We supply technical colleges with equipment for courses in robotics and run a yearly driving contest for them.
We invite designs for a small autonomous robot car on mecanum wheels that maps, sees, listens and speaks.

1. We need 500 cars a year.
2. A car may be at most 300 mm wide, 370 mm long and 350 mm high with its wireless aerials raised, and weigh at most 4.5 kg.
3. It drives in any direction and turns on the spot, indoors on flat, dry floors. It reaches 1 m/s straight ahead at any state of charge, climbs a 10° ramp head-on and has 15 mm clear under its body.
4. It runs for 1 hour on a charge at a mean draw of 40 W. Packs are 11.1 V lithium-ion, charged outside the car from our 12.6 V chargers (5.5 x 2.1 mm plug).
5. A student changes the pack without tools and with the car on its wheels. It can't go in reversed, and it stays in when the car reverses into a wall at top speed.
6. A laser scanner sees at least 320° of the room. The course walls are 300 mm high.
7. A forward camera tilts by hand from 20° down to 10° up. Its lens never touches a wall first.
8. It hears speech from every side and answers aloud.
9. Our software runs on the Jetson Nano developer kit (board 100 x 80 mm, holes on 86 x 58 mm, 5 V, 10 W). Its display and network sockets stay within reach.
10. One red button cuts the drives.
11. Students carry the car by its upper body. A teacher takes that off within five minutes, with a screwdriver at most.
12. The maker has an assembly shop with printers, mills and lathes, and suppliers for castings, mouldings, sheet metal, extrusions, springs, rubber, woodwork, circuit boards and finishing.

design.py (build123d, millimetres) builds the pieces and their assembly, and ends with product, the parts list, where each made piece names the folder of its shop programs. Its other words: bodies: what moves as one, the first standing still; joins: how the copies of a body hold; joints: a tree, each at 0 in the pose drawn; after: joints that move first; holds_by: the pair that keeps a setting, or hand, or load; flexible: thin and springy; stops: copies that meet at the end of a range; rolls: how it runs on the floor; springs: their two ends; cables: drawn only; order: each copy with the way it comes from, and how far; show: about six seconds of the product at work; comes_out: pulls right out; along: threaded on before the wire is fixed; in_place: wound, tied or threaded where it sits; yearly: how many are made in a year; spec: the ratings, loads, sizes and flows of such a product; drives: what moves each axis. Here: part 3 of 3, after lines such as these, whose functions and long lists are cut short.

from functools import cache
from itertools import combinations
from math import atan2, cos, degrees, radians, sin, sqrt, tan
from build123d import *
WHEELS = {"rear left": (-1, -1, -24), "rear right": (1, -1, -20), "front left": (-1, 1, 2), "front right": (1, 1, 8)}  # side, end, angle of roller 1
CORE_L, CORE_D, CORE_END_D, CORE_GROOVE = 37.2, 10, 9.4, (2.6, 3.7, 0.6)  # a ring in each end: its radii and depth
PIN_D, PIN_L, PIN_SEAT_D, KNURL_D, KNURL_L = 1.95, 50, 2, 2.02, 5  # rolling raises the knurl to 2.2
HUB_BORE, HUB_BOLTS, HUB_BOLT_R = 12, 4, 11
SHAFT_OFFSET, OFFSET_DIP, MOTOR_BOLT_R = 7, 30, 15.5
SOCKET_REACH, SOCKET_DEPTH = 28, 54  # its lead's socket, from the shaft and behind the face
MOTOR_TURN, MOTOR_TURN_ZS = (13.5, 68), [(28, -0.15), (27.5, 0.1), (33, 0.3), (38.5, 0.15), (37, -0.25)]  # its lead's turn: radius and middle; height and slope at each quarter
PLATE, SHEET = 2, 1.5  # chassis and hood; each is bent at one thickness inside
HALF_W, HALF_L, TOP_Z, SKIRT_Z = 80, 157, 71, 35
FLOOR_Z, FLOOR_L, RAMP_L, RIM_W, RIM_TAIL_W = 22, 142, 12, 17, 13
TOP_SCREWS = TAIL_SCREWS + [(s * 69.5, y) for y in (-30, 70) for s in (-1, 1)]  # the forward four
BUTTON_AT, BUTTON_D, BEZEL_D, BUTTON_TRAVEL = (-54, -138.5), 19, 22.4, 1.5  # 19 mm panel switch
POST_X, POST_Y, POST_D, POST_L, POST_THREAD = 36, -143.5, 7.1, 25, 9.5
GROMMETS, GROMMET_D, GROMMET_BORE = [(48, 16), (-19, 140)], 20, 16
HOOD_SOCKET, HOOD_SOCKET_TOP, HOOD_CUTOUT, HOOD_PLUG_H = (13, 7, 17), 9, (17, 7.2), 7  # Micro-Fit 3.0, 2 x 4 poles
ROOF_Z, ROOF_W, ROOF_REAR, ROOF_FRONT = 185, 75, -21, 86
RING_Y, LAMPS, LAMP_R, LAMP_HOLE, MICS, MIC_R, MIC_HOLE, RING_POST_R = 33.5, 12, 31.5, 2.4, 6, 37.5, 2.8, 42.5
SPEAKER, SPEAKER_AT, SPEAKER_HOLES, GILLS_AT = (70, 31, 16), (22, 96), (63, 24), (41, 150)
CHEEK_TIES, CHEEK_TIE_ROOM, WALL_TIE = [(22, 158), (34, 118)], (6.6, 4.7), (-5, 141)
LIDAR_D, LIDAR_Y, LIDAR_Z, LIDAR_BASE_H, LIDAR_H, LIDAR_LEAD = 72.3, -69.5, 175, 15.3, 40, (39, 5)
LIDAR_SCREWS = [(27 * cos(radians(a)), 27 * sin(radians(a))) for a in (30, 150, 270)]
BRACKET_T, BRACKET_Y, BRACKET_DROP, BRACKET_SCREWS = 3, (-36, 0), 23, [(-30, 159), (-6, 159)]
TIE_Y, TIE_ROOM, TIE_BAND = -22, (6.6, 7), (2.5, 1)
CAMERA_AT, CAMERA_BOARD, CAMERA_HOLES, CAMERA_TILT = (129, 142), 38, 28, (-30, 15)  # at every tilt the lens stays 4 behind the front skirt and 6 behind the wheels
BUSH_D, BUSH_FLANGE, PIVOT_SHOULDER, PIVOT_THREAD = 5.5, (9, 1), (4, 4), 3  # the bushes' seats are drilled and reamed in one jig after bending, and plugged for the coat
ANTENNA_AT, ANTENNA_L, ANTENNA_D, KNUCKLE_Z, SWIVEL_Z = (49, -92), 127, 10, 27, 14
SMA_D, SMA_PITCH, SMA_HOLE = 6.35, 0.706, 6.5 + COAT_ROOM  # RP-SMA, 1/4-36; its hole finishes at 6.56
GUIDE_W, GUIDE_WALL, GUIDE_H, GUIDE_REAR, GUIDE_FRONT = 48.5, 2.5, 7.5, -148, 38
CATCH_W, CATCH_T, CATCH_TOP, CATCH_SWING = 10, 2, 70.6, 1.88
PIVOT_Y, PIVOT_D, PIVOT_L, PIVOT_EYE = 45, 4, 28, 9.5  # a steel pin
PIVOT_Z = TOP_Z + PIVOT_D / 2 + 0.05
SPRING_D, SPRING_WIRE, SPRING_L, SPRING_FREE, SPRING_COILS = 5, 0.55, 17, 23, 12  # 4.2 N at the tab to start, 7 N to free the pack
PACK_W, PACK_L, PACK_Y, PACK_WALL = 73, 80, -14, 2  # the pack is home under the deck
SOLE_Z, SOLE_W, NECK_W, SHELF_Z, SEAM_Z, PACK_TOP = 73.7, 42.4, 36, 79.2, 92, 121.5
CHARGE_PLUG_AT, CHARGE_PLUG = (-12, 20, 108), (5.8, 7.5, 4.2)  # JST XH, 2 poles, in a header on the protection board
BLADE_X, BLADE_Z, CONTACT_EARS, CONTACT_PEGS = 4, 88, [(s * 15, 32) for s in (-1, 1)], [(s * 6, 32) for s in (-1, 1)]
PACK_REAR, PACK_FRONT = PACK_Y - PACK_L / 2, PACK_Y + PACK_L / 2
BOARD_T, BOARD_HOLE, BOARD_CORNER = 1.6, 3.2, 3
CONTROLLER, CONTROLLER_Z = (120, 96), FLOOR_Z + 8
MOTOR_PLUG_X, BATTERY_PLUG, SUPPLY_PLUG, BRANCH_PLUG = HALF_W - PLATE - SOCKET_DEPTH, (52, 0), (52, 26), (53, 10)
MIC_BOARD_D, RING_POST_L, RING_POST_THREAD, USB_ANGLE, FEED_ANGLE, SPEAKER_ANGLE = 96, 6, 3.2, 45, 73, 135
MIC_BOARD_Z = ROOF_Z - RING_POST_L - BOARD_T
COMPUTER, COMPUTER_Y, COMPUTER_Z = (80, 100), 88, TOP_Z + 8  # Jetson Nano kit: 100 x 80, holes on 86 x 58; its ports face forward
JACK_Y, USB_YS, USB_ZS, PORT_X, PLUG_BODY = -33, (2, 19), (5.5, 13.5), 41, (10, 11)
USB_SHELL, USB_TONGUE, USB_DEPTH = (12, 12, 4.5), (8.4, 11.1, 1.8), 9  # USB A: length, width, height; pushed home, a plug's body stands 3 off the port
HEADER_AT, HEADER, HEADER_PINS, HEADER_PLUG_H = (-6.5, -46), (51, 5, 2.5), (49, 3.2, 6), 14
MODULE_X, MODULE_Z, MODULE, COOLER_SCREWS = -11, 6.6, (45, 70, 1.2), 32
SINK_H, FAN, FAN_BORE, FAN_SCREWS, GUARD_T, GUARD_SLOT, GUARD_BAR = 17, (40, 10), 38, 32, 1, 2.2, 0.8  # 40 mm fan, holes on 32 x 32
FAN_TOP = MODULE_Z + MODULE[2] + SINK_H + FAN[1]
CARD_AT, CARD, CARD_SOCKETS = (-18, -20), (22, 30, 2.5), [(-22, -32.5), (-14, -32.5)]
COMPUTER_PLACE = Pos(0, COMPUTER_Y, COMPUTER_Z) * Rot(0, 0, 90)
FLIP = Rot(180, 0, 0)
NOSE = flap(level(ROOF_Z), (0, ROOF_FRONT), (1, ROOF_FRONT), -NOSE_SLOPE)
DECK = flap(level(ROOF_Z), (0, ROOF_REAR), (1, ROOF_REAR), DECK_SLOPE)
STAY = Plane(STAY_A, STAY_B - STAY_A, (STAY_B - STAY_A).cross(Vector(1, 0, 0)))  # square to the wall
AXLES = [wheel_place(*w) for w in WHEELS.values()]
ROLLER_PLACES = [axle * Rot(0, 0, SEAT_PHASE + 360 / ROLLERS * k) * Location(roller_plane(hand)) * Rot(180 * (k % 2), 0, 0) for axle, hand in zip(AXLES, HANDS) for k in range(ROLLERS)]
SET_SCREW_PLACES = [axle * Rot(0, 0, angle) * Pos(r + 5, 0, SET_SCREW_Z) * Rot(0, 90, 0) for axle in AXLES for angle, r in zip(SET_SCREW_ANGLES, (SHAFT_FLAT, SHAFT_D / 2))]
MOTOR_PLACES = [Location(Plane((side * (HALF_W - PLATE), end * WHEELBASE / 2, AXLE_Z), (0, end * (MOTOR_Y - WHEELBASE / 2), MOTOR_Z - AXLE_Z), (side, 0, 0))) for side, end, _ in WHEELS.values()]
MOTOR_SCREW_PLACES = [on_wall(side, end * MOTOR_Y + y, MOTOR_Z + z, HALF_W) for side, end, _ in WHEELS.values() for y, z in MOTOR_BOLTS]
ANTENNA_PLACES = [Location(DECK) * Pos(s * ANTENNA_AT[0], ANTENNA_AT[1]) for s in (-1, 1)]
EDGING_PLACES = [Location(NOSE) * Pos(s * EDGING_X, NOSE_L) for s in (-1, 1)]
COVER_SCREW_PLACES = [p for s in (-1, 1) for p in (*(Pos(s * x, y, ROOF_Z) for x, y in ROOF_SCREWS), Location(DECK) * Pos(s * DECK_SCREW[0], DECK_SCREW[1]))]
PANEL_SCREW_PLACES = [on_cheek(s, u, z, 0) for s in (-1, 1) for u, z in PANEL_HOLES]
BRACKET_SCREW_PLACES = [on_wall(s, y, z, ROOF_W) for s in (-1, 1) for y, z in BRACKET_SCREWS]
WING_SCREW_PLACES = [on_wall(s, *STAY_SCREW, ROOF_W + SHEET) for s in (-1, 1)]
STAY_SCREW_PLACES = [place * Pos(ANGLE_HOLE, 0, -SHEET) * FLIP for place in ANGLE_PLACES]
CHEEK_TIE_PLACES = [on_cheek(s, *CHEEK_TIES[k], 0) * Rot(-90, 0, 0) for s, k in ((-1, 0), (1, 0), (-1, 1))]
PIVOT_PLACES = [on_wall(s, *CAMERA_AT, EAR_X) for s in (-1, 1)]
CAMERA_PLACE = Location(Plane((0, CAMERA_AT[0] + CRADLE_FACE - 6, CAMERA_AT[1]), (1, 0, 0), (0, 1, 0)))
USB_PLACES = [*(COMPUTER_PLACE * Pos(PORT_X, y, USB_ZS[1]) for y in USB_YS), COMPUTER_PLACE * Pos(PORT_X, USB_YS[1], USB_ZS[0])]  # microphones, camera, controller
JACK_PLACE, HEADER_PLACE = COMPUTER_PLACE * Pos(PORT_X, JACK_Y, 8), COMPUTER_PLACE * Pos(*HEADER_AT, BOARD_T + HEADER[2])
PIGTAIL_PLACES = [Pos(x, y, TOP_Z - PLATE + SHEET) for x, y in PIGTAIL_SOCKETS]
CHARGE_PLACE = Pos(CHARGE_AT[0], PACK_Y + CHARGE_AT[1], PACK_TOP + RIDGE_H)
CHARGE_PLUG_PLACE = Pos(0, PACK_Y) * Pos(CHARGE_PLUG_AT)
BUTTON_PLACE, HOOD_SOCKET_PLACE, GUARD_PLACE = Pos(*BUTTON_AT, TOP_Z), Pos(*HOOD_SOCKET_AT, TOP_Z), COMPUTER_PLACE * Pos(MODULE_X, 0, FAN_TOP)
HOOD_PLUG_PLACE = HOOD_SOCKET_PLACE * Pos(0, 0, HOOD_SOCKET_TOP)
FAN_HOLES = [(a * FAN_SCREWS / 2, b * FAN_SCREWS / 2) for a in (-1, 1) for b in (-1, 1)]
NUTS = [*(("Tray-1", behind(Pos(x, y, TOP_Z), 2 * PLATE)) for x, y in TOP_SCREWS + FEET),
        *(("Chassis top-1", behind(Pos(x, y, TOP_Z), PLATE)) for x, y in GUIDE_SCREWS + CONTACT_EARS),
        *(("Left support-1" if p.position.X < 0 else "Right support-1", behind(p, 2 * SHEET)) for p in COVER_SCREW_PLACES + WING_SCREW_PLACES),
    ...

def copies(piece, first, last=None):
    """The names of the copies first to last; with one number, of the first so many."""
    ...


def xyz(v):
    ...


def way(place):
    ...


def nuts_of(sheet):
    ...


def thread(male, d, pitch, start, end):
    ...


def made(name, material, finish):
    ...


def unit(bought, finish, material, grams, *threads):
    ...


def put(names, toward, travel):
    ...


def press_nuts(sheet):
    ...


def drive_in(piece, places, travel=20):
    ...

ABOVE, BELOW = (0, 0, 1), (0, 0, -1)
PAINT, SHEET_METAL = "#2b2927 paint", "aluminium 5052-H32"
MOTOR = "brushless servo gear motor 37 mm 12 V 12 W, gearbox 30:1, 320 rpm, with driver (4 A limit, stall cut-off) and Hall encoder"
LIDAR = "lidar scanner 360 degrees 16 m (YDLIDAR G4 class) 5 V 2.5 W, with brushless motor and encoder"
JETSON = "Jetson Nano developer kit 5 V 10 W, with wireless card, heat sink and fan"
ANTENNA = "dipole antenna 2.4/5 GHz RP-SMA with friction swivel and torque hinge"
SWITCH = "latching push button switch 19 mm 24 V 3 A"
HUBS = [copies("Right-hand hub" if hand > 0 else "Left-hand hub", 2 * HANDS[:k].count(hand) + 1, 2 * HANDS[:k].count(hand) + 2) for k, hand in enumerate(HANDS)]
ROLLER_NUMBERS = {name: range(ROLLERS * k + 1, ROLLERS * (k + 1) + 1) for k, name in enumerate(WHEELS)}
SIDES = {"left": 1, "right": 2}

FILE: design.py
def wheel_steps(k, name):
    """One wheel is built aside, its halves clamped on a mandrel while the pins are pressed home; then it is screwed to its coupling."""
    out, rollers = way(AXLES[k]), []
    for n in ROLLER_NUMBERS[name]:
        seat = Plane(ROLLER_PLACES[n - 1])
        rollers += [{"group": f"roller {n}", "steps": [{"put": [f"Roller core-{n}"]}, put(f"Roller tread-{n}", xyz(seat.z_dir), CORE_L)]},
                    put(f"@roller {n}", xyz(seat.x_dir), 25), put(f"Roller pin-{n}", xyz(seat.z_dir), PIN_L + 10)]
    return [put(f"Coupling-{k + 1}", out, 25), *drive_in("Set screw, thread lock", SET_SCREW_PLACES, 15)[2 * k:2 * k + 2],
            {"group": f"{name} wheel", "steps": [{"put": HUBS[k][:1]}, put(HUBS[k][1], out, 30), *rollers]}, put(f"@{name} wheel", out, 40),
            put(f"Hub plate-{k + 1}", out, 30), put(copies("Wheel screw, thread lock", HUB_BOLTS * k + 1, HUB_BOLTS * (k + 1)), out, 40)]


def lead(d, finish, *points):
    """A cable through (x, y, z, direction), on the frame unless a body is named first."""
    return {"d": d, "finish": finish, "through": [[p[0], xyz(p[1:4]), xyz(p[4])] if isinstance(p[0], str) else ["frame", xyz(p[:3]), xyz(p[3])] for p in points]}


def ring_plug(angle):
    """The mouth of a socket at the rim of the microphone board, and the way out of it."""
    out = (cos(radians(angle)), sin(radians(angle)), 0)
    return (MIC_BOARD_D / 2 * out[0], RING_Y + MIC_BOARD_D / 2 * out[1], MIC_BOARD_Z + BOARD_T + 1.6, out)


def mouth(place, point, toward):
    """A point of a placed piece, and a direction there."""
    return (*(place * Pos(point)).position, tuple((place * Pos(toward)).position - place.position))


def grommet_pass(x, y, toward):
    """A straight way through the grommet beside the pack, so far off its middle."""
    return [(GX + x, GY + y, TOP_Z - PLATE / 2 + z * toward[2], toward) for z in (-3, 3)]


def wall_pass(along, out):
    """A straight way down through the wall's tie, so far along the wall and out from it."""
    return [(ROOF_W - SHEET - out, WALL_TIE[0] + along, WALL_TIE[1] + z, BELOW) for z in (2, -2)]


def motor_turn(side, end):
    """One rising turn of a motor's lead, between the motor and the controller."""
    (radius, y), quarters = MOTOR_TURN, (radians(a) for a in range(0, 361, 90))
    return [(side * (MOTOR_PLUG_X + radius * (1 - cos(a))), end * (y - radius * sin(a)), z, (side * sin(a), -end * cos(a), rise)) for a, (z, rise) in zip(quarters, MOTOR_TURN_ZS)]


PLUG_Y, PLUG_Z, PLUG_TOP = CONTROLLER[1] / 2 + 1, CONTROLLER_Z + BOARD_T, (PLUG_BODY[0] / 2, 0, PLUG_BODY[1])
FORWARD, BACK, LEFT, RIGHT = (0, 1, 0), (0, -1, 0), (-1, 0, 0), (1, 0, 0)
GX, GY = GROMMETS[0]
USB_TOP = (USB_SHELL[0] - USB_DEPTH + PLUG_TOP[0], 0, PLUG_TOP[2])
SLACK_Z, BUNDLE_Z, TIED = 55, LIDAR_Z - BRACKET_T - 2, CHEEK_TIE_ROOM[1] - 1.6

product = {
    "name": "Mecanum wheel autonomous competition robot car",
    "yearly": 500,
    "pieces": {
        **{k: v for name in ("Tray", "Chassis top", "Cover", "Left support", "Right support", "Nose panel", "Lidar bracket", "Camera cradle", "Stay angle") for k, v in made(name, SHEET_METAL, PAINT).items()},
        **made("Spring bridge", SHEET_METAL, "aluminium"),
        **made("Hub plate", SHEET_METAL, "aluminium"),
        **made("Coupling", "aluminium 6061-T6", "black anodised"),
        **made("Right-hand hub", "PA6-GF30", "#151617 plastic"),
        **made("Left-hand hub", "PA6-GF30", "#151617 plastic"),
        **made("Roller core", "PA6", "#d8202a plastic"),
        **made("Roller tread", "TPU", "#26292b rubber"),
        **made("Roller pin", "stainless steel 304", "stainless steel"),
        **made("Battery guide", "PC-ABS", "#141515 plastic"),
        **made("Battery catch", "acetal (POM)", "#0e0e0f plastic"),
        **made("Battery case", "PC-ABS V0", "#141515 plastic"),
        **made("Battery lid", "PC-ABS V0", "#141515 plastic"),
        **made("Catch spring", "stainless steel 304", "stainless steel"),
        **made("Microphone seal", "foam", "black foam"),
        **made("Controller board", "FR4", "black plastic"),
        **made("Microphone board", "FR4", "green plastic"),
        "Gear motor": unit(MOTOR, "zinc steel", "steel", 180, *(thread(False, 3, 0.5, (x, y, 0), (x, y, -6)) for x, y in ((SHAFT_OFFSET + MOTOR_BOLT_R * cos(radians(a)), MOTOR_BOLT_R * sin(radians(a))) for a in range(30, 360, 60)))),
        "Motor shaft": unit(MOTOR, "steel", "steel", 6.5),
        "Lidar base": unit(LIDAR, "#1c1e21 plastic", "ABS", 130, *(thread(False, 3, 0.5, (x, y, 0), (x, y, 6)) for x, y in LIDAR_SCREWS)),
        "Lidar head": unit(LIDAR, "#1c1e21 plastic", "ABS", 84),
        # One kit, drawn in three pieces: its ports come soldered on and its cooler screwed on
        "Computer": unit(JETSON, "#1d4a2c plastic", "FR4", 62),
        "Computer ports": unit(JETSON, "nickel", "steel", 24),

        "Computer cooler": unit(JETSON, "black paint", "aluminium", 72, *(thread(False, 3, 0.5, (MODULE_X + x, y, FAN_TOP - FAN[1]), (MODULE_X + x, y, FAN_TOP - FAN[1] - 7)) for x, y in FAN_HOLES)),
        "Fan guard": unit("finger guard 40 x 40, pressed steel, slots 2.2", "nickel", "steel", 6),
        "Camera": unit("USB board camera 1080p 5 V 1 W, lens 2.8 mm", "black plastic", "FR4", 16),
        "Speaker": unit("boxed loudspeaker 8 ohm 2 W", "black plastic", "ABS", 28, *(thread(False, 3, 0.5, (x, y, 0), (x, y, -7)) for x in (-SPEAKER_HOLES[0] / 2, SPEAKER_HOLES[0] / 2) for y in (-SPEAKER_HOLES[1] / 2, SPEAKER_HOLES[1] / 2))),
        "Battery cells": unit("lithium-ion battery 3S2P 18650 11.1 V 5.2 Ah, 20 A, with balancing protection board, thermistor, charging header and blade socket", "#2a62b8 plastic", "steel", 295),
        "Charging socket": {"bought": "JACK 5.5x2.1"},
        "Charging nut": unit("panel nut M8 x 1", "nickel", "brass", 0.6, thread(False, 8, 1, (0, 0, 0), (0, 0, 2))),
        "Charging plug": unit("keyed crimp housing JST XH, 2 poles, 3 A, on the charging leads", "white plastic", "PA6", 0.3),
        "Catch pin": {"bought": "ISO2338 4x28"},
        "Contact block": unit("blade battery connector, 2 poles, 20 A", "black plastic", "PA6", 7),
        "Power button": unit(SWITCH, "#d01c2c paint", "aluminium", 12, thread(True, BUTTON_D, 1, (0, 0, 0), (0, 0, -12))),
        "Button dome": unit(SWITCH, "#d01c2c paint", "aluminium", 3),
        "Button nut": unit("panel nut M19 x 1", "nickel", "brass", 3, thread(False, BUTTON_D, 1, (0, 0, 0), (0, 0, 3))),
        "USB plug": unit("USB A plug, angled up, on its lead", "black plastic", "PVC", 5),
        "Controller USB plug": unit("USB A plug, angled down, on its lead", "black plastic", "PVC", 5),
        "Supply plug": unit("barrel plug 5.5 x 2.1, angled, 5 A, on its lead", "black plastic", "PVC", 4),
        "Header plug": unit("keyed crimp housing 2 x 20, 2.54 mm, 3 A, on the lidar's data lead", "black plastic", "PA6", 3),
        "Hood socket": unit("panel connector Micro-Fit 3.0, 2 x 4 poles, 5 A, with snap ears, on its leads", "black plastic", "PA6", 2),
        "Hood plug": unit("latching plug Micro-Fit 3.0, 2 x 4 poles, 5 A, on the hood's loom", "black plastic", "PA6", 1.5),
        "Pigtail socket": unit("RP-SMA bulkhead socket on a U.FL pigtail", "gold", "brass", 3, thread(True, SMA_D, SMA_PITCH, (0, 0, -SHEET), (0, 0, 9.5))),
        "Coax plug": unit("RP-SMA plug on a coaxial lead", "gold", "brass", 2.5, thread(False, SMA_D, SMA_PITCH, (0, 0, -5), (0, 0, 0))),
        "Antenna socket": unit("RP-SMA bulkhead socket on a coaxial lead", "gold", "brass", 3, thread(True, SMA_D, SMA_PITCH, (0, 0, -SHEET), (0, 0, 9.5))),
        "Socket nut": unit("RP-SMA flange nut 1/4-36", "gold", "brass", 0.6, thread(False, SMA_D, SMA_PITCH, (0, 0, 0), (0, 0, 2))),
        "Antenna sleeve": unit(ANTENNA, "#232426 plastic", "ABS", 3, thread(False, SMA_D, SMA_PITCH, (0, 0, 2.4), (0, 0, 9.5))),
        "Antenna knuckle": unit(ANTENNA, "#232426 plastic", "ABS", 1.2),
        "Antenna whip": unit(ANTENNA, "#232426 plastic", "ABS", 5),
        "Grommet": unit("open grommet 20 x 16 for 2 mm sheet", "black rubber", "rubber", 1),
        "Nose edging": unit("push-on rubber edging 9 x 4.5 for 1.5 mm sheet, cut to 27", "black rubber", "rubber", 1),
        **{name: {**unit("cable tie 2.5 x 100", "black plastic", "PA6", 0.2), "flexible": True} for name in ("Cable tie", "Cheek tie")},
        "Thumb cap": unit("panel screw M3 with cross recess and knurled cap", "black paint", "aluminium", 1),
        "Thumb screw": unit("panel screw M3 with cross recess and knurled cap", "stainless steel", "stainless steel", 1, thread(True, 3, 0.5, (0, 0, -9), (0, 0, -15))),
        "Bridge post": unit("blind self-clinching standoff BSO-M4-25", PAINT, "steel", 6.5, thread(False, 4, 0.7, (0, 0, POST_L), (0, 0, POST_L - POST_THREAD))),
        "Ring standoff": unit("blind self-clinching standoff BSO-M3-6", "#4a4744 paint", "steel", 0.5, thread(False, 3, 0.5, (0, 0, RING_POST_L), (0, 0, RING_POST_L - RING_POST_THREAD))),
        "Clinch nut": {"bought": "CLINCH M3"},
        "Controller standoff": {"bought": "STANDOFF M3x8"},
        "Computer standoff": {"bought": "STANDOFF M2.5x10"},
        "Camera standoff": {"bought": "STANDOFF M2.5x6"},
        "Spring stud": {"bought": "STUD M3x6"},
        "Pivot bush": unit("flanged bush 4.14 x 5.56, flange 9 x 1", "black plastic", "PA6", 0.1),
        "Wave washer": {**unit("wave spring washer 4.3 x 8 x 0.15, free height 1.5, 40 N/mm", "stainless steel", "spring steel", 0.05), "flexible": True},
        "Pivot screw, thread lock": unit("shoulder screw M3, shoulder 4 x 4", "stainless steel", "stainless steel", 1.6, thread(True, 3, 0.5, (0, 0, -PIVOT_SHOULDER[1]), (0, 0, -PIVOT_SHOULDER[1] - PIVOT_THREAD))),
        "Wing screw": unit("button head screw M3 x 6 with captive washer 9 x 0.8", "blackened steel", "steel", 0.9, thread(True, 3, 0.5, (0, 0, 0), (0, 0, -5.2))),
        # Screws that aren't marked for thread lock are bought with a nylon locking patch
        **{name: {"bought": size, "finish": "blackened steel"} for size, names in {
            "ISO4762 M2.5x6": ("Computer screw", "Camera screw"),
            "ISO4762 M3x6": ("Cover screw",),
            "ISO4762 M3x8": ("Chassis screw",),
            "ISO4762 M3x10": ("Contact screw",),
            "ISO4762 M3x12": ("Wheel screw, thread lock",),
            "ISO4762 M4x8": ("Bridge screw",),
            "ISO7380 M3x4": ("Ring screw",),
            "ISO7380 M3x6": ("Panel screw", "Motor screw, thread lock", "Controller screw", "Speaker screw"),
            "ISO7380 M3x8": ("Bracket screw", "Lidar screw"),
            "ISO7380 M3x16": ("Guard screw",),
            "ISO10642 M3x8": ("Guide screw",),
            "ISO4026 M4x5": ("Set screw, thread lock",)}.items() for name in names},
    },
    "bodies": {
        "frame": [],
        **{f"{name} wheel": [f"Motor shaft-{k + 1}", f"Coupling-{k + 1}", *copies("Set screw, thread lock", 2 * k + 1, 2 * k + 2), f"Hub plate-{k + 1}", *HUBS[k],
                             *copies("Wheel screw, thread lock", HUB_BOLTS * k + 1, HUB_BOLTS * (k + 1)), *(f"Roller pin-{n}" for n in ROLLER_NUMBERS[name])] for k, name in enumerate(WHEELS)},
        **{f"roller {n}": [f"Roller core-{n}", f"Roller tread-{n}"] for n in range(1, len(ROLLER_PLACES) + 1)},
        "lidar head": ["Lidar head-1"],
        "camera": ["Camera cradle-1", "Camera-1", *copies("Camera standoff", 4), *copies("Camera screw", 4), *nuts_of("Camera cradle-1"), *copies("Pivot screw, thread lock", 2)],
        **{f"{side} {part}": [f"Antenna {part}-{k}"] for side, k in SIDES.items() for part in ("knuckle", "whip")},
        "catch": ["Battery catch-1", "Catch pin-1"],
        "battery": ["Battery case-1", "Battery lid-1", "Battery cells-1", "Charging socket-1", "Charging nut-1", "Charging plug-1"],
        "button": ["Button dome-1"],
    },
    "joins": [
        # Nuts, standoffs and the stud are self-clinching: the sheet flows into their groove. The plugs are gripped by their sockets' springs
        *([f"Clinch nut-{k}", sheet, "press"] for k, (sheet, _) in enumerate(NUTS, 1)),
        *([name, sheet, "press"] for piece, count, sheet in (("Controller standoff", 4, "Tray-1"), ("Computer standoff", 4, "Chassis top-1"), ("Bridge post", 2, "Chassis top-1"), ("Ring standoff", MICS, "Cover-1"),
                                                             ("Camera standoff", 4, "Camera cradle-1"), ("Spring stud", 1, "Spring bridge-1"), ("USB plug", 2, "Computer ports-1"),
                                                             ("Controller USB plug", 1, "Computer ports-1"), ("Hood plug", 1, "Hood socket-1"), ("Charging plug", 1, "Battery cells-1"), ("Catch pin", 1, "Battery catch-1"),
                                                             ("Supply plug", 1, "Computer ports-1"), ("Header plug", 1, "Computer-1"), ("Pivot bush", 2, "Nose panel-1")) for name in copies(piece, count)),
        *([f"Roller pin-{n}", HUBS[k][n % 2], "press"] for k, name in enumerate(WHEELS) for n in ROLLER_NUMBERS[name]),
        *([f"Roller tread-{n}", f"Roller core-{n}", "overmould"] for n in range(1, len(ROLLER_PLACES) + 1)),
        *([name, "Microphone board-1", "glue"] for name in copies("Microphone seal", MICS)),  # self-adhesive
        *([name, "Cover-1", "glue"] for name in copies("Nose edging", len(EDGING_PLACES))),
        *([name, "Chassis top-1", "snap"] for name in [*copies("Grommet", len(GROMMETS)), "Hood socket-1"]),
        ["Cable tie-1", "Lidar bracket-1", "tie"],
        ["Cable tie-2", "Right support-1", "tie"],
        *([f"Cheek tie-{k}", "Left support-1" if place.position.X < 0 else "Right support-1", "tie"] for k, place in enumerate(CHEEK_TIE_PLACES, 1)),
        ["Computer ports-1", "Computer-1", "solder"],
        ["Battery cells-1", "Battery case-1", "glue"],  # bedded in silicone
        ["Battery lid-1", "Battery case-1", "weld"],  # ultrasonic; the lid is drawn on its ridge, and sinks onto the rim as that melts
    ],
    "joints": [
        *({"name": f"{name} wheel", "type": "hinge", "on": "frame", "moves": f"{name} wheel", "at": xyz(axle.position), "axis": [-1, 0, 0]} for name, axle in zip(WHEELS, AXLES)),
        *({"name": f"roller {n}", "type": "hinge", "on": f"{name} wheel", "moves": f"roller {n}", "at": xyz(ROLLER_PLACES[n - 1].position), "axis": way(ROLLER_PLACES[n - 1])} for name in WHEELS for n in ROLLER_NUMBERS[name]),
        {"name": "lidar", "type": "hinge", "on": "frame", "moves": "lidar head", "at": [0, LIDAR_Y, LIDAR_Z + LIDAR_BASE_H], "axis": [0, 0, 1]},
        {"name": "camera tilt", "type": "hinge", "on": "frame", "moves": "camera", "at": [0, *CAMERA_AT], "axis": [1, 0, 0], "range": list(CAMERA_TILT), "holds_by": ["Pivot bush-1", "Camera cradle-1"]},
        *(joint for (side, k), place in zip(SIDES.items(), ANTENNA_PLACES) for joint in (
            {"name": f"{side} antenna swivel", "type": "hinge", "on": "frame", "moves": f"{side} knuckle", "at": xyz((place * Pos(0, 0, SWIVEL_Z)).position), "axis": way(place),
             "holds_by": [f"Antenna sleeve-{k}", f"Antenna knuckle-{k}"]},
            {"name": f"{side} antenna fold", "type": "hinge", "on": f"{side} knuckle", "moves": f"{side} whip", "at": xyz((place * Pos(0, 0, KNUCKLE_Z)).position), "axis": [1, 0, 0], "range": [0, 90],
             "holds_by": [f"Antenna knuckle-{k}", f"Antenna whip-{k}"]})),
        {"name": "catch", "type": "hinge", "on": "frame", "moves": "catch", "at": [0, PIVOT_Y, PIVOT_Z], "axis": [1, 0, 0], "range": [0, CATCH_SWING]},
        {"name": "battery", "type": "slide", "on": "frame", "moves": "battery", "at": [0, PACK_Y, SOLE_Z], "axis": [0, -1, 0], "range": [0, PACK_FRONT - GUIDE_REAR], "after": {"catch": CATCH_SWING},
         "comes_out": True, "holds_by": ["Battery catch-1", "Battery case-1"]},
        # The button latches a little short of its full stroke, and a second push frees it
        {"name": "power button", "type": "slide", "on": "frame", "moves": "button", "at": [*BUTTON_AT, TOP_Z], "axis": [0, 0, -1], "range": [0, BUTTON_TRAVEL], "holds_by": ["Power button-1", "Button dome-1"]},
    ],
    "stops": [
        *({"joint": "camera tilt", "at": end, "between": ["Camera cradle-1", "Nose panel-1"]} for end in CAMERA_TILT),
        {"joint": "catch", "at": 0, "between": ["Battery catch-1", "Battery guide-1"]},
        {"joint": "catch", "at": CATCH_SWING, "between": ["Battery catch-1", "Chassis top-1"]},
        {"joint": "battery", "at": 0, "between": ["Battery case-1", "Contact block-1"]},
    ],
    "springs": [{"copy": "Catch spring-1", "from": ["frame", [0, POST_Y, TOP_Z - POST_L]], "to": ["catch", [0, POST_Y, TOP_Z - POST_L + SPRING_L]]}],
    "drives": [
        # Peak is the stall torque and speed the idle speed, both at 12 V. The wheels' rated torque and the lidar's torques are estimates.
        *({"joint": f"{name} wheel", "by": [f"Gear motor-{k}", f"Motor shaft-{k}"], "rated": 0.35, "peak": 1.0, "speed": 320 * 6} for k, name in enumerate(WHEELS, 1)),
        {"joint": "lidar", "by": ["Lidar base-1", "Lidar head-1"], "rated": 0.005, "peak": 0.015, "speed": 12 * 360},
    ],
    # Only straight travel is listed: opposed diagonal pairs move the car sideways and opposed sides spin it, on the rollers
    "rolls": {"along": [0, 1, 0], "wheels": [[f"{name} wheel", *(f"Roller tread-{n}" for n in ROLLER_NUMBERS[name])] for name in WHEELS]},
    # Rails
    #   Pack, 11.1 V (12.6 full), 5.2 Ah, 20 A (10 A cells): contact block - battery lead, AWG 16 - controller J1 (XT30, 30 A at peak) - 20 A fuse - main switch Q1 and Q2. It gives 9 A with all at its rating, 19 A at peak.
    #     It is charged out of the car, from a 12.6 V 2 A plug-top charger, through the socket in its lid; its own board watches the thermistor and balances the cells.
    #   Motor rail, at the pack's voltage, 16 A at most: from the main switch, whose gates the red button pulls down through J2. Switching off cuts the drives and all else.
    #   5.15 V (5.09 to 5.21), 5 A: the controller's converter, with three branches that share no plug pole or wire; 4.85 A with everything at its peak.
    #     J3 - supply lead - the computer's 4 A jack: module 2 A; carrier, fan and wireless card 0.7 A; camera 0.2 A. Over 73 milliohm it keeps 4.88 V, and needs 4.75.
    #     J10 poles 1 and 2, 1.5 A fuse - hood socket - lidar, 0.5 A and 1 A as it starts. Over 0.22 ohm it keeps 4.98 and 4.87 V, and needs 4.8.
    #     J10 poles 3 and 4, 2 A fuse - hood socket - microphone board, 1.3 A.
    #   3.3 V, 0.15 A: a regulator on each board.
    # Loads and inputs
    #   Four wheel motors, 1.5 A rated. Their own drivers limit them to 4 A, which gives the peak torque, and cut off after 2 s of stall. They brake electrically.
    #     J4 to J7, each behind a 5 A fuse, six wires each (supply and ground in AWG 20; PWM, direction, encoder A and B). Each lead lies in one turn, so that its latching plugs come off.
    #   Inertial sensor: on the controller. J8: USB to the computer. J9: a spare sensor port. Lidar: five wires to the hood plug, and its three data wires on from the socket to the computer's long header.
    #   Camera: USB. Microphone board: USB for data only; its own 5 V lead and a 2 A fuse for all lamps lit (1 A) and 1 W of speech (0.25 A). Loudspeaker: that board's amplifier. Fan: the computer's own plug.
    #   Antennas: coaxial leads to two sockets in the chassis top, whose pigtails run to the wireless card. Display, Ethernet and one USB socket stay free, behind the nose panel's arch.
    # The hood's six leads have no loops: they are tied along its walls and come off before it is lifted, the USB plugs through the nose panel's arch, the others from the tail.
    # Past its last tie none is long enough to reach the fan or the battery's blades. With the supply plug pulled, the chassis top lifts by 45 on its leads.
    "cables": [
        *(lead(4, "black rubber", mouth(place, (SOCKET_REACH, 0, -SOCKET_DEPTH), RIGHT), *motor_turn(side, end), *((side * MOTOR_PLUG_X, end * (PLUG_Y + y), PLUG_Z + 2.5, (0, -end, 0)) for y in (6, 0)))
          for place, (side, end, _) in zip(MOTOR_PLACES, WHEELS.values())),
        *(lead(2.4, colour, (10, PACK_FRONT + 6 + k, BLADE_Z + k, RIGHT), (31, PACK_FRONT + 7 + k, BLADE_Z + k, RIGHT), (GX - 5 + 0.7 * k, GY + 7 + k / 2, BLADE_Z - 3 + k, (0.1, -1, -0.9)),
               *grommet_pass(0.6 * k - 5, 0.4 * k, BELOW), (31, GY + 2 + k, SLACK_Z - k / 2, LEFT), (15 - k, 4, SLACK_Z - 2, BACK), (27, -7 - k, SLACK_Z - 3, RIGHT),
               (BATTERY_PLUG[0] - 9, BATTERY_PLUG[1] - k, SLACK_Z - 3, RIGHT), (BATTERY_PLUG[0], BATTERY_PLUG[1] - k, PLUG_Z + 12, BELOW))
          for k, colour in ((2, "red plastic"), (-2, "black plastic"))),
        # The charging leads lie in a loop ahead of the cells; they are 78 and 91 long, and need 47 with the lid held 35 above the case
        *(lead(1.5, colour, ("battery", *mouth(CHARGE_PLACE, (2 * k, 0, -13), BELOW)), ("battery", 8, 16, 97 - k, LEFT), ("battery", -22, 18, 97 - k, LEFT), ("battery", -29 - k, 20, 104, ABOVE),
               ("battery", -21, 21.5, 111 + k, (1, 0, -0.1)), ("battery", *mouth(CHARGE_PLUG_PLACE, (1.25 * k, CHARGE_PLUG[1], 0), BACK))) for k, colour in ((-1, "red plastic"), (1, "black plastic"))),
        lead(2.5, "black rubber", (*BUTTON_AT, TOP_Z - 26, BELOW), (BUTTON_AT[0] + 12, BUTTON_AT[1] + 2, FLOOR_Z + 9, (1, 0.1, 0)), (-20, -134, FLOOR_Z + 9, (1, 0.2, 0)), (0, -112, FLOOR_Z + 10, FORWARD),
             (0, -PLUG_Y, PLUG_Z + 3.5, FORWARD)),
        lead(3.5, "black rubber", (*SUPPLY_PLUG, PLUG_Z + 12, ABOVE), *grommet_pass(1.5, 5, ABOVE), (56, 42, 90, (0.2, 1, 0.2)), (58, 90, 101, (0, 1, 0.3)), (46, 121, 113, (-0.7, 0.7, 0)),
             mouth(JACK_PLACE, PLUG_TOP, BELOW)),
        lead(3, "black rubber", (0, PLUG_Y, PLUG_Z + 3.5, FORWARD), (20, 72, 42, (1, 0, 0.3)), (38, 58, 49, (0, -1, 0.2)), (24, 44, 54, LEFT), (8, 64, 54, (-0.3, 1, 0)), (0, 106, 44, FORWARD),
             (-9, 131, 46, (-0.6, 0.6, 0.5)), mouth(USB_PLACES[2], (USB_TOP[0], 0, -USB_TOP[2] - 9), ABOVE), mouth(USB_PLACES[2], (USB_TOP[0], 0, -USB_TOP[2]), ABOVE)),
        lead(3.5, "red plastic", mouth(HOOD_SOCKET_PLACE, (-3, 0, HOOD_SOCKET_TOP - HOOD_SOCKET[2]), BELOW), (43, -20, 48, (-0.2, -1, -0.2)), (57, -36, 47, RIGHT), (73, -20, 48, FORWARD), (66, 4, 55, (-0.8, 0.7, 0)),
             (*BRANCH_PLUG, PLUG_Z + 10, BELOW)),
        lead(2.5, "grey plastic", mouth(HOOD_SOCKET_PLACE, (3, -1.5, HOOD_SOCKET_TOP - HOOD_SOCKET[2]), BELOW), (51.5, 1.5, SLACK_Z - 0.5, (-0.3, 1, 0)), *grommet_pass(0.5, -5, ABOVE), (49, 24, 98, (0, 0.8, 0.8)),
             (47, 58, 109, FORWARD), mouth(HEADER_PLACE, (-10, 0, HEADER_PLUG_H), BELOW)),
        *(lead(1.2, "black plastic", mouth(place, (0, 0, -11), BELOW), (59 - 2 * k, place.position.Y + 6, 53 + k, (0.7, 1, 0)), (64 - 2 * k, 0, 60, FORWARD), (60 - k, 14 - 2 * k, 60, (-1, 0.5, 0.5)),
               *grommet_pass(6 - 2 * k, -k, ABOVE), (56 - 2 * k, 24, TOP_Z + 7, (0.1, 1, 0)), (38.5, 48, COMPUTER_Z + 6 + 3 * k, FORWARD), (41.5, COMPUTER_Y + x - 6.5, COMPUTER_Z + 5 + 1.5 * k, FORWARD),
               mouth(COMPUTER_PLACE, (x, y - 2.5, BOARD_T + CARD[2] + 1), FORWARD)) for k, (place, (x, y)) in enumerate(zip(PIGTAIL_PLACES, CARD_SOCKETS))),
        lead(3.5, "grey plastic", (0, LIDAR_Y - LIDAR_LEAD[0], LIDAR_Z - LIDAR_LEAD[1], BELOW), (0, -111, 155, BELOW), (0, -96, 140, FORWARD), *((-1.4, TIE_Y + y, BUNDLE_Z, FORWARD) for y in (-8, 2)),
             (20, -3, 166, (1, 0, -0.2)), (58, -6.4, 157, (1, 0, -0.3)), *wall_pass(-1.4, 1.9), mouth(HOOD_PLUG_PLACE, (-2.5, 0, HOOD_PLUG_H), BELOW)),
        *(lead(1.4, "grey plastic", mouth(place, (0, 0, -11), BELOW), (s * 34, -117, 147, (-s, -0.2, 0)), (s * 16, -102, 152, (-0.4 * s, 1, 0.2)), (3 + s, -62, 165 + s, (-0.1 * s, 1, 0.2)),
               *((1.85 + 0.72 * s, TIE_Y + y, BUNDLE_Z, FORWARD) for y in (-8, 2)), (20, -8 - s, 163, (1, 0, -0.2)), (56, -6 - s, 152, (1, 0, -0.3)), *wall_pass(-1.4 - 0.8 * s, 4.6),
               mouth(socket, (0, 0, 19.5), BELOW)) for s, place, socket in zip((1, -1), ANTENNA_PLACES[::-1], PIGTAIL_PLACES)),
        lead(2.5, "red plastic", ring_plug(FEED_ANGLE), (22, 98, 173, (0.4, 1, -0.6)), (36, 117, 163, (0.8, 0.8, -0.3)), (54, 122, 158, RIGHT), mouth(CHEEK_TIE_PLACES[1], (0, TIED, 0), ABOVE),
             (71.5, 80, 157, BACK), (71.5, 10, 156, BACK), *wall_pass(1.9, 1.4), mouth(HOOD_PLUG_PLACE, (3, 0, HOOD_PLUG_H), BELOW)),
        lead(2, "red plastic", ring_plug(SPEAKER_ANGLE), (-48, 76, 168, (-0.4, 0, -1)), (-50, 50, 146, (0, -1, -0.5)), (SPEAKER[2] / 2 - ROOF_W, SPEAKER_AT[0], SPEAKER_AT[1] + SPEAKER[1] / 2, BELOW)),
        lead(3, "black rubber", ring_plug(USB_ANGLE), (38, 84, 175, (-0.3, 1, -0.3)), (8, 104, 168, (-1, 0.3, 0)), (-32, 116, 165, (-1, 0.6, -0.2)), (-52, 124, 161, (-1, 0, -0.2)), mouth(CHEEK_TIE_PLACES[0], (1.5, TIED, 0), BELOW),
             (-71.5, 86, 138, BELOW), mouth(CHEEK_TIE_PLACES[2], (-1.5, TIED, 0), ABOVE), (-50, 132, 116, (1, 0.1, 0)), (-14, 132, 115, (1, 0.1, 0)), mouth(USB_PLACES[0], USB_TOP, BELOW)),
        lead(3, "black rubber", ("camera", *mouth(CAMERA_PLACE, (0, 0, -BOARD_T - 4), BELOW)), (-16, 109, 144, (-1, 0, 0.2)), (-35, 116, 151, (-0.8, 0.6, 0.2)), (-53, 122, 156, (-1, 0, 0.1)),
             mouth(CHEEK_TIE_PLACES[0], (-1.5, TIED, 0), BELOW), (-70.5, 90, 138, BELOW), mouth(CHEEK_TIE_PLACES[2], (1.5, TIED, 0), ABOVE), (-50, 135, 119, (1, 0.3, 0)), (-31, 138, 116, (1, 0, -0.2)), mouth(USB_PLACES[1], USB_TOP, BELOW)),
    ],
    # Self-clinching parts go in before the powder coat; their threads and the bushes' seats are masked
    "order": [
        {"put": ["Tray-1"]},
        *press_nuts("Tray-1"),
        put(copies("Controller standoff", 4), BELOW, 12),
        *({"put": [f"Gear motor-{k}", f"Motor shaft-{k}"], "path": [[-24 * side, 0, 0], [0, 0, 10], [0, -55 * end, 0], [-20 * side, 0, 0], [0, 0, 50]]} for k, (side, end, _) in enumerate(WHEELS.values(), 1)),
        *drive_in("Motor screw, thread lock", MOTOR_SCREW_PLACES),
        put("Controller board-1", ABOVE, 50),
        put(copies("Controller screw", 4), ABOVE, 50),
        {"group": "chassis top", "steps": [
            {"put": ["Chassis top-1"]},
            *press_nuts("Chassis top-1"),
            put(copies("Bridge post", 2), ABOVE, 30),
            put(copies("Computer standoff", 4), BELOW, 50),
            put(copies("Grommet", len(GROMMETS)), ABOVE, 10),
            put(copies("Pigtail socket", 2), BELOW, 15),
            put(copies("Socket nut", 3, 4), ABOVE, 15),
            put("Hood socket-1", ABOVE, 15),
            put(["Power button-1", "Button dome-1"], ABOVE, 30),
            put("Button nut-1", BELOW, 40),
            {"group": "catch", "steps": [{"put": ["Battery catch-1"]}, put("Catch pin-1", RIGHT, PIVOT_L)]},
            put("@catch", ABOVE, 30),
            put("Battery guide-1", ABOVE, 15),
            put(copies("Guide screw", 4), ABOVE, 20),
            put("Catch spring-1", BELOW, 40),
            {"group": "bridge", "steps": [{"put": ["Spring bridge-1"]}, put("Spring stud-1", BELOW, 10)]},
            put("@bridge", BELOW, 25),
            put(copies("Bridge screw", 2), BELOW, 25),
            put("Contact block-1", ABOVE, 20),
            put(copies("Contact screw", 2), ABOVE, 30),
            # On the bench the pigtails are pressed on the wireless card, and the module with its cooler goes back over it
            put(["Computer-1", "Computer ports-1", "Computer cooler-1"], ABOVE, 30),
            put(copies("Computer screw", 4), ABOVE, 45),
            put("Fan guard-1", ABOVE, 10),
            put(copies("Guard screw", 4), ABOVE, 20),
            put("Header plug-1", ABOVE, 15)]},
        put("@chassis top", ABOVE, 45),
        put(copies("Chassis screw", len(TOP_SCREWS)), ABOVE, 20),
        put(["Controller USB plug-1", "Supply plug-1"], FORWARD, 30),
        *(step for k, name in enumerate(WHEELS) for step in wheel_steps(k, name)),
        {"group": "hood", "steps": [
            {"put": ["Lidar bracket-1"]},
            *press_nuts("Lidar bracket-1"),
            put(["Lidar base-1", "Lidar head-1"], ABOVE, 10),
            put(copies("Lidar screw", 3), BELOW, 30),
            {"group": "left side", "steps": [{"put": ["Left support-1"]}, *press_nuts("Left support-1"), put("Speaker-1", (1, 0, 0), 30), put(copies("Speaker screw", 4), (-1, 0, 0), 15)]},
            put("@left side", (-1, 0, 0), 40),
            {"group": "right side", "steps": [{"put": ["Right support-1"]}, *press_nuts("Right support-1")]},
            put("@right side", (1, 0, 0), 40),
            *drive_in("Bracket screw", BRACKET_SCREW_PLACES),
            {"group": "nose", "steps": [
                {"put": ["Nose panel-1"]},
                *press_nuts("Nose panel-1"),
                *(put(f"Pivot bush-{k}", way(place * FLIP), 8) for k, place in enumerate(PIVOT_PLACES, 1)),
                {"group": "camera", "steps": [{"put": ["Camera cradle-1"]}, *press_nuts("Camera cradle-1"), put(copies("Camera standoff", 4), FORWARD, 10), put("Camera-1", BACK, 30), put(copies("Camera screw", 4), BACK, 20)]},
                put("@camera", BACK, 35),
                *(step for k, place in enumerate(PIVOT_PLACES, 1) for step in (
                    {"group": f"pivot {k}", "steps": [{"put": [f"Pivot screw, thread lock-{k}"]}, put(f"Wave washer-{k}", way(place * FLIP), 10)]}, put(f"@pivot {k}", way(place), 15)))]},
            put("@nose", BELOW, 110),
            *drive_in("Panel screw", PANEL_SCREW_PLACES),
            {"group": "cover", "steps": [
                {"put": ["Cover-1"]},
                *press_nuts("Cover-1"),
                put(copies("Ring standoff", MICS), ABOVE, 10),
                {"group": "microphones", "steps": [{"put": ["Microphone board-1"]}, put(copies("Microphone seal", MICS), ABOVE, 10)]},
                put("@microphones", BELOW, 80),
                put(copies("Ring screw", MICS), BELOW, 80),
                put(copies("Antenna socket", 2), xyz(-DECK.z_dir), 70),
                put(copies("Socket nut", 2), xyz(DECK.z_dir), 15),
                put(copies("Nose edging", len(EDGING_PLACES)), xyz(NOSE.y_dir), 15)]},
            put("@cover", ABOVE, 110),
            *drive_in("Cover screw", COVER_SCREW_PLACES, 45),
            put(copies("Stay angle", 2), xyz(STAY.z_dir), 25),
            *drive_in("Wing screw", STAY_SCREW_PLACES + WING_SCREW_PLACES, 15),
            {"put": [*copies("Cable tie", 2), *copies("Cheek tie", len(CHEEK_TIE_PLACES))], "in_place": "tied"}]},
        put("@hood", ABOVE, 100),
        *(put([f"Thumb cap-{k}", f"Thumb screw-{k}"], ABOVE, 15) for k in (2, 4, 1, 3)),  # the locating feet first
        # The hood's five plugs go in once it is screwed down: two through the nose panel's arch, three from the tail
        put(copies("USB plug", 2), FORWARD, 30),
        *({"put": [name], "path": [[0, 0, 12], [-30, 0, 0], [0, -170, 0]]} for name in ("Hood plug-1", "Coax plug-2", "Coax plug-1")),
        *(put([f"Antenna {part}-{k}" for part in ("sleeve", "knuckle", "whip")], xyz(DECK.z_dir), 20) for k in SIDES.values()),
        {"group": "pack", "steps": [{"put": ["Battery case-1"]}, put("Battery cells-1", ABOVE, 20),
                                    {"group": "lid", "steps": [{"put": ["Battery lid-1"]}, put("Charging socket-1", ABOVE, 20), put("Charging nut-1", BELOW, 35)]},
                                    # The charging leads are soldered on in the open lid, and plugged in while it is held above the case
                                    put("Charging plug-1", FORWARD, 10), put("@lid", ABOVE, 35)]},
        put("@pack", BACK, 190),  # its sole presses the sprung catch down on the way in
    ],
    "show": [
        {"move": {"power button": BUTTON_TRAVEL, "lidar": 360}, "seconds": 0.6},
        {"move": {"roll": 350, "lidar": 1440}, "seconds": 1.8},
        {"move": {"camera tilt": -25, "lidar": 2160}, "seconds": 1},
        {"move": {"camera tilt": 10, "lidar": 2880}, "seconds": 1},
        {"move": {"roll": 0, "camera tilt": 0, "lidar": 3960}, "seconds": 1.8},
    ],
    "spec": {"size": [257, 331, None], "grams": 3500, "volts": 11.1, "watts": 40, "run_hours": 1},
}
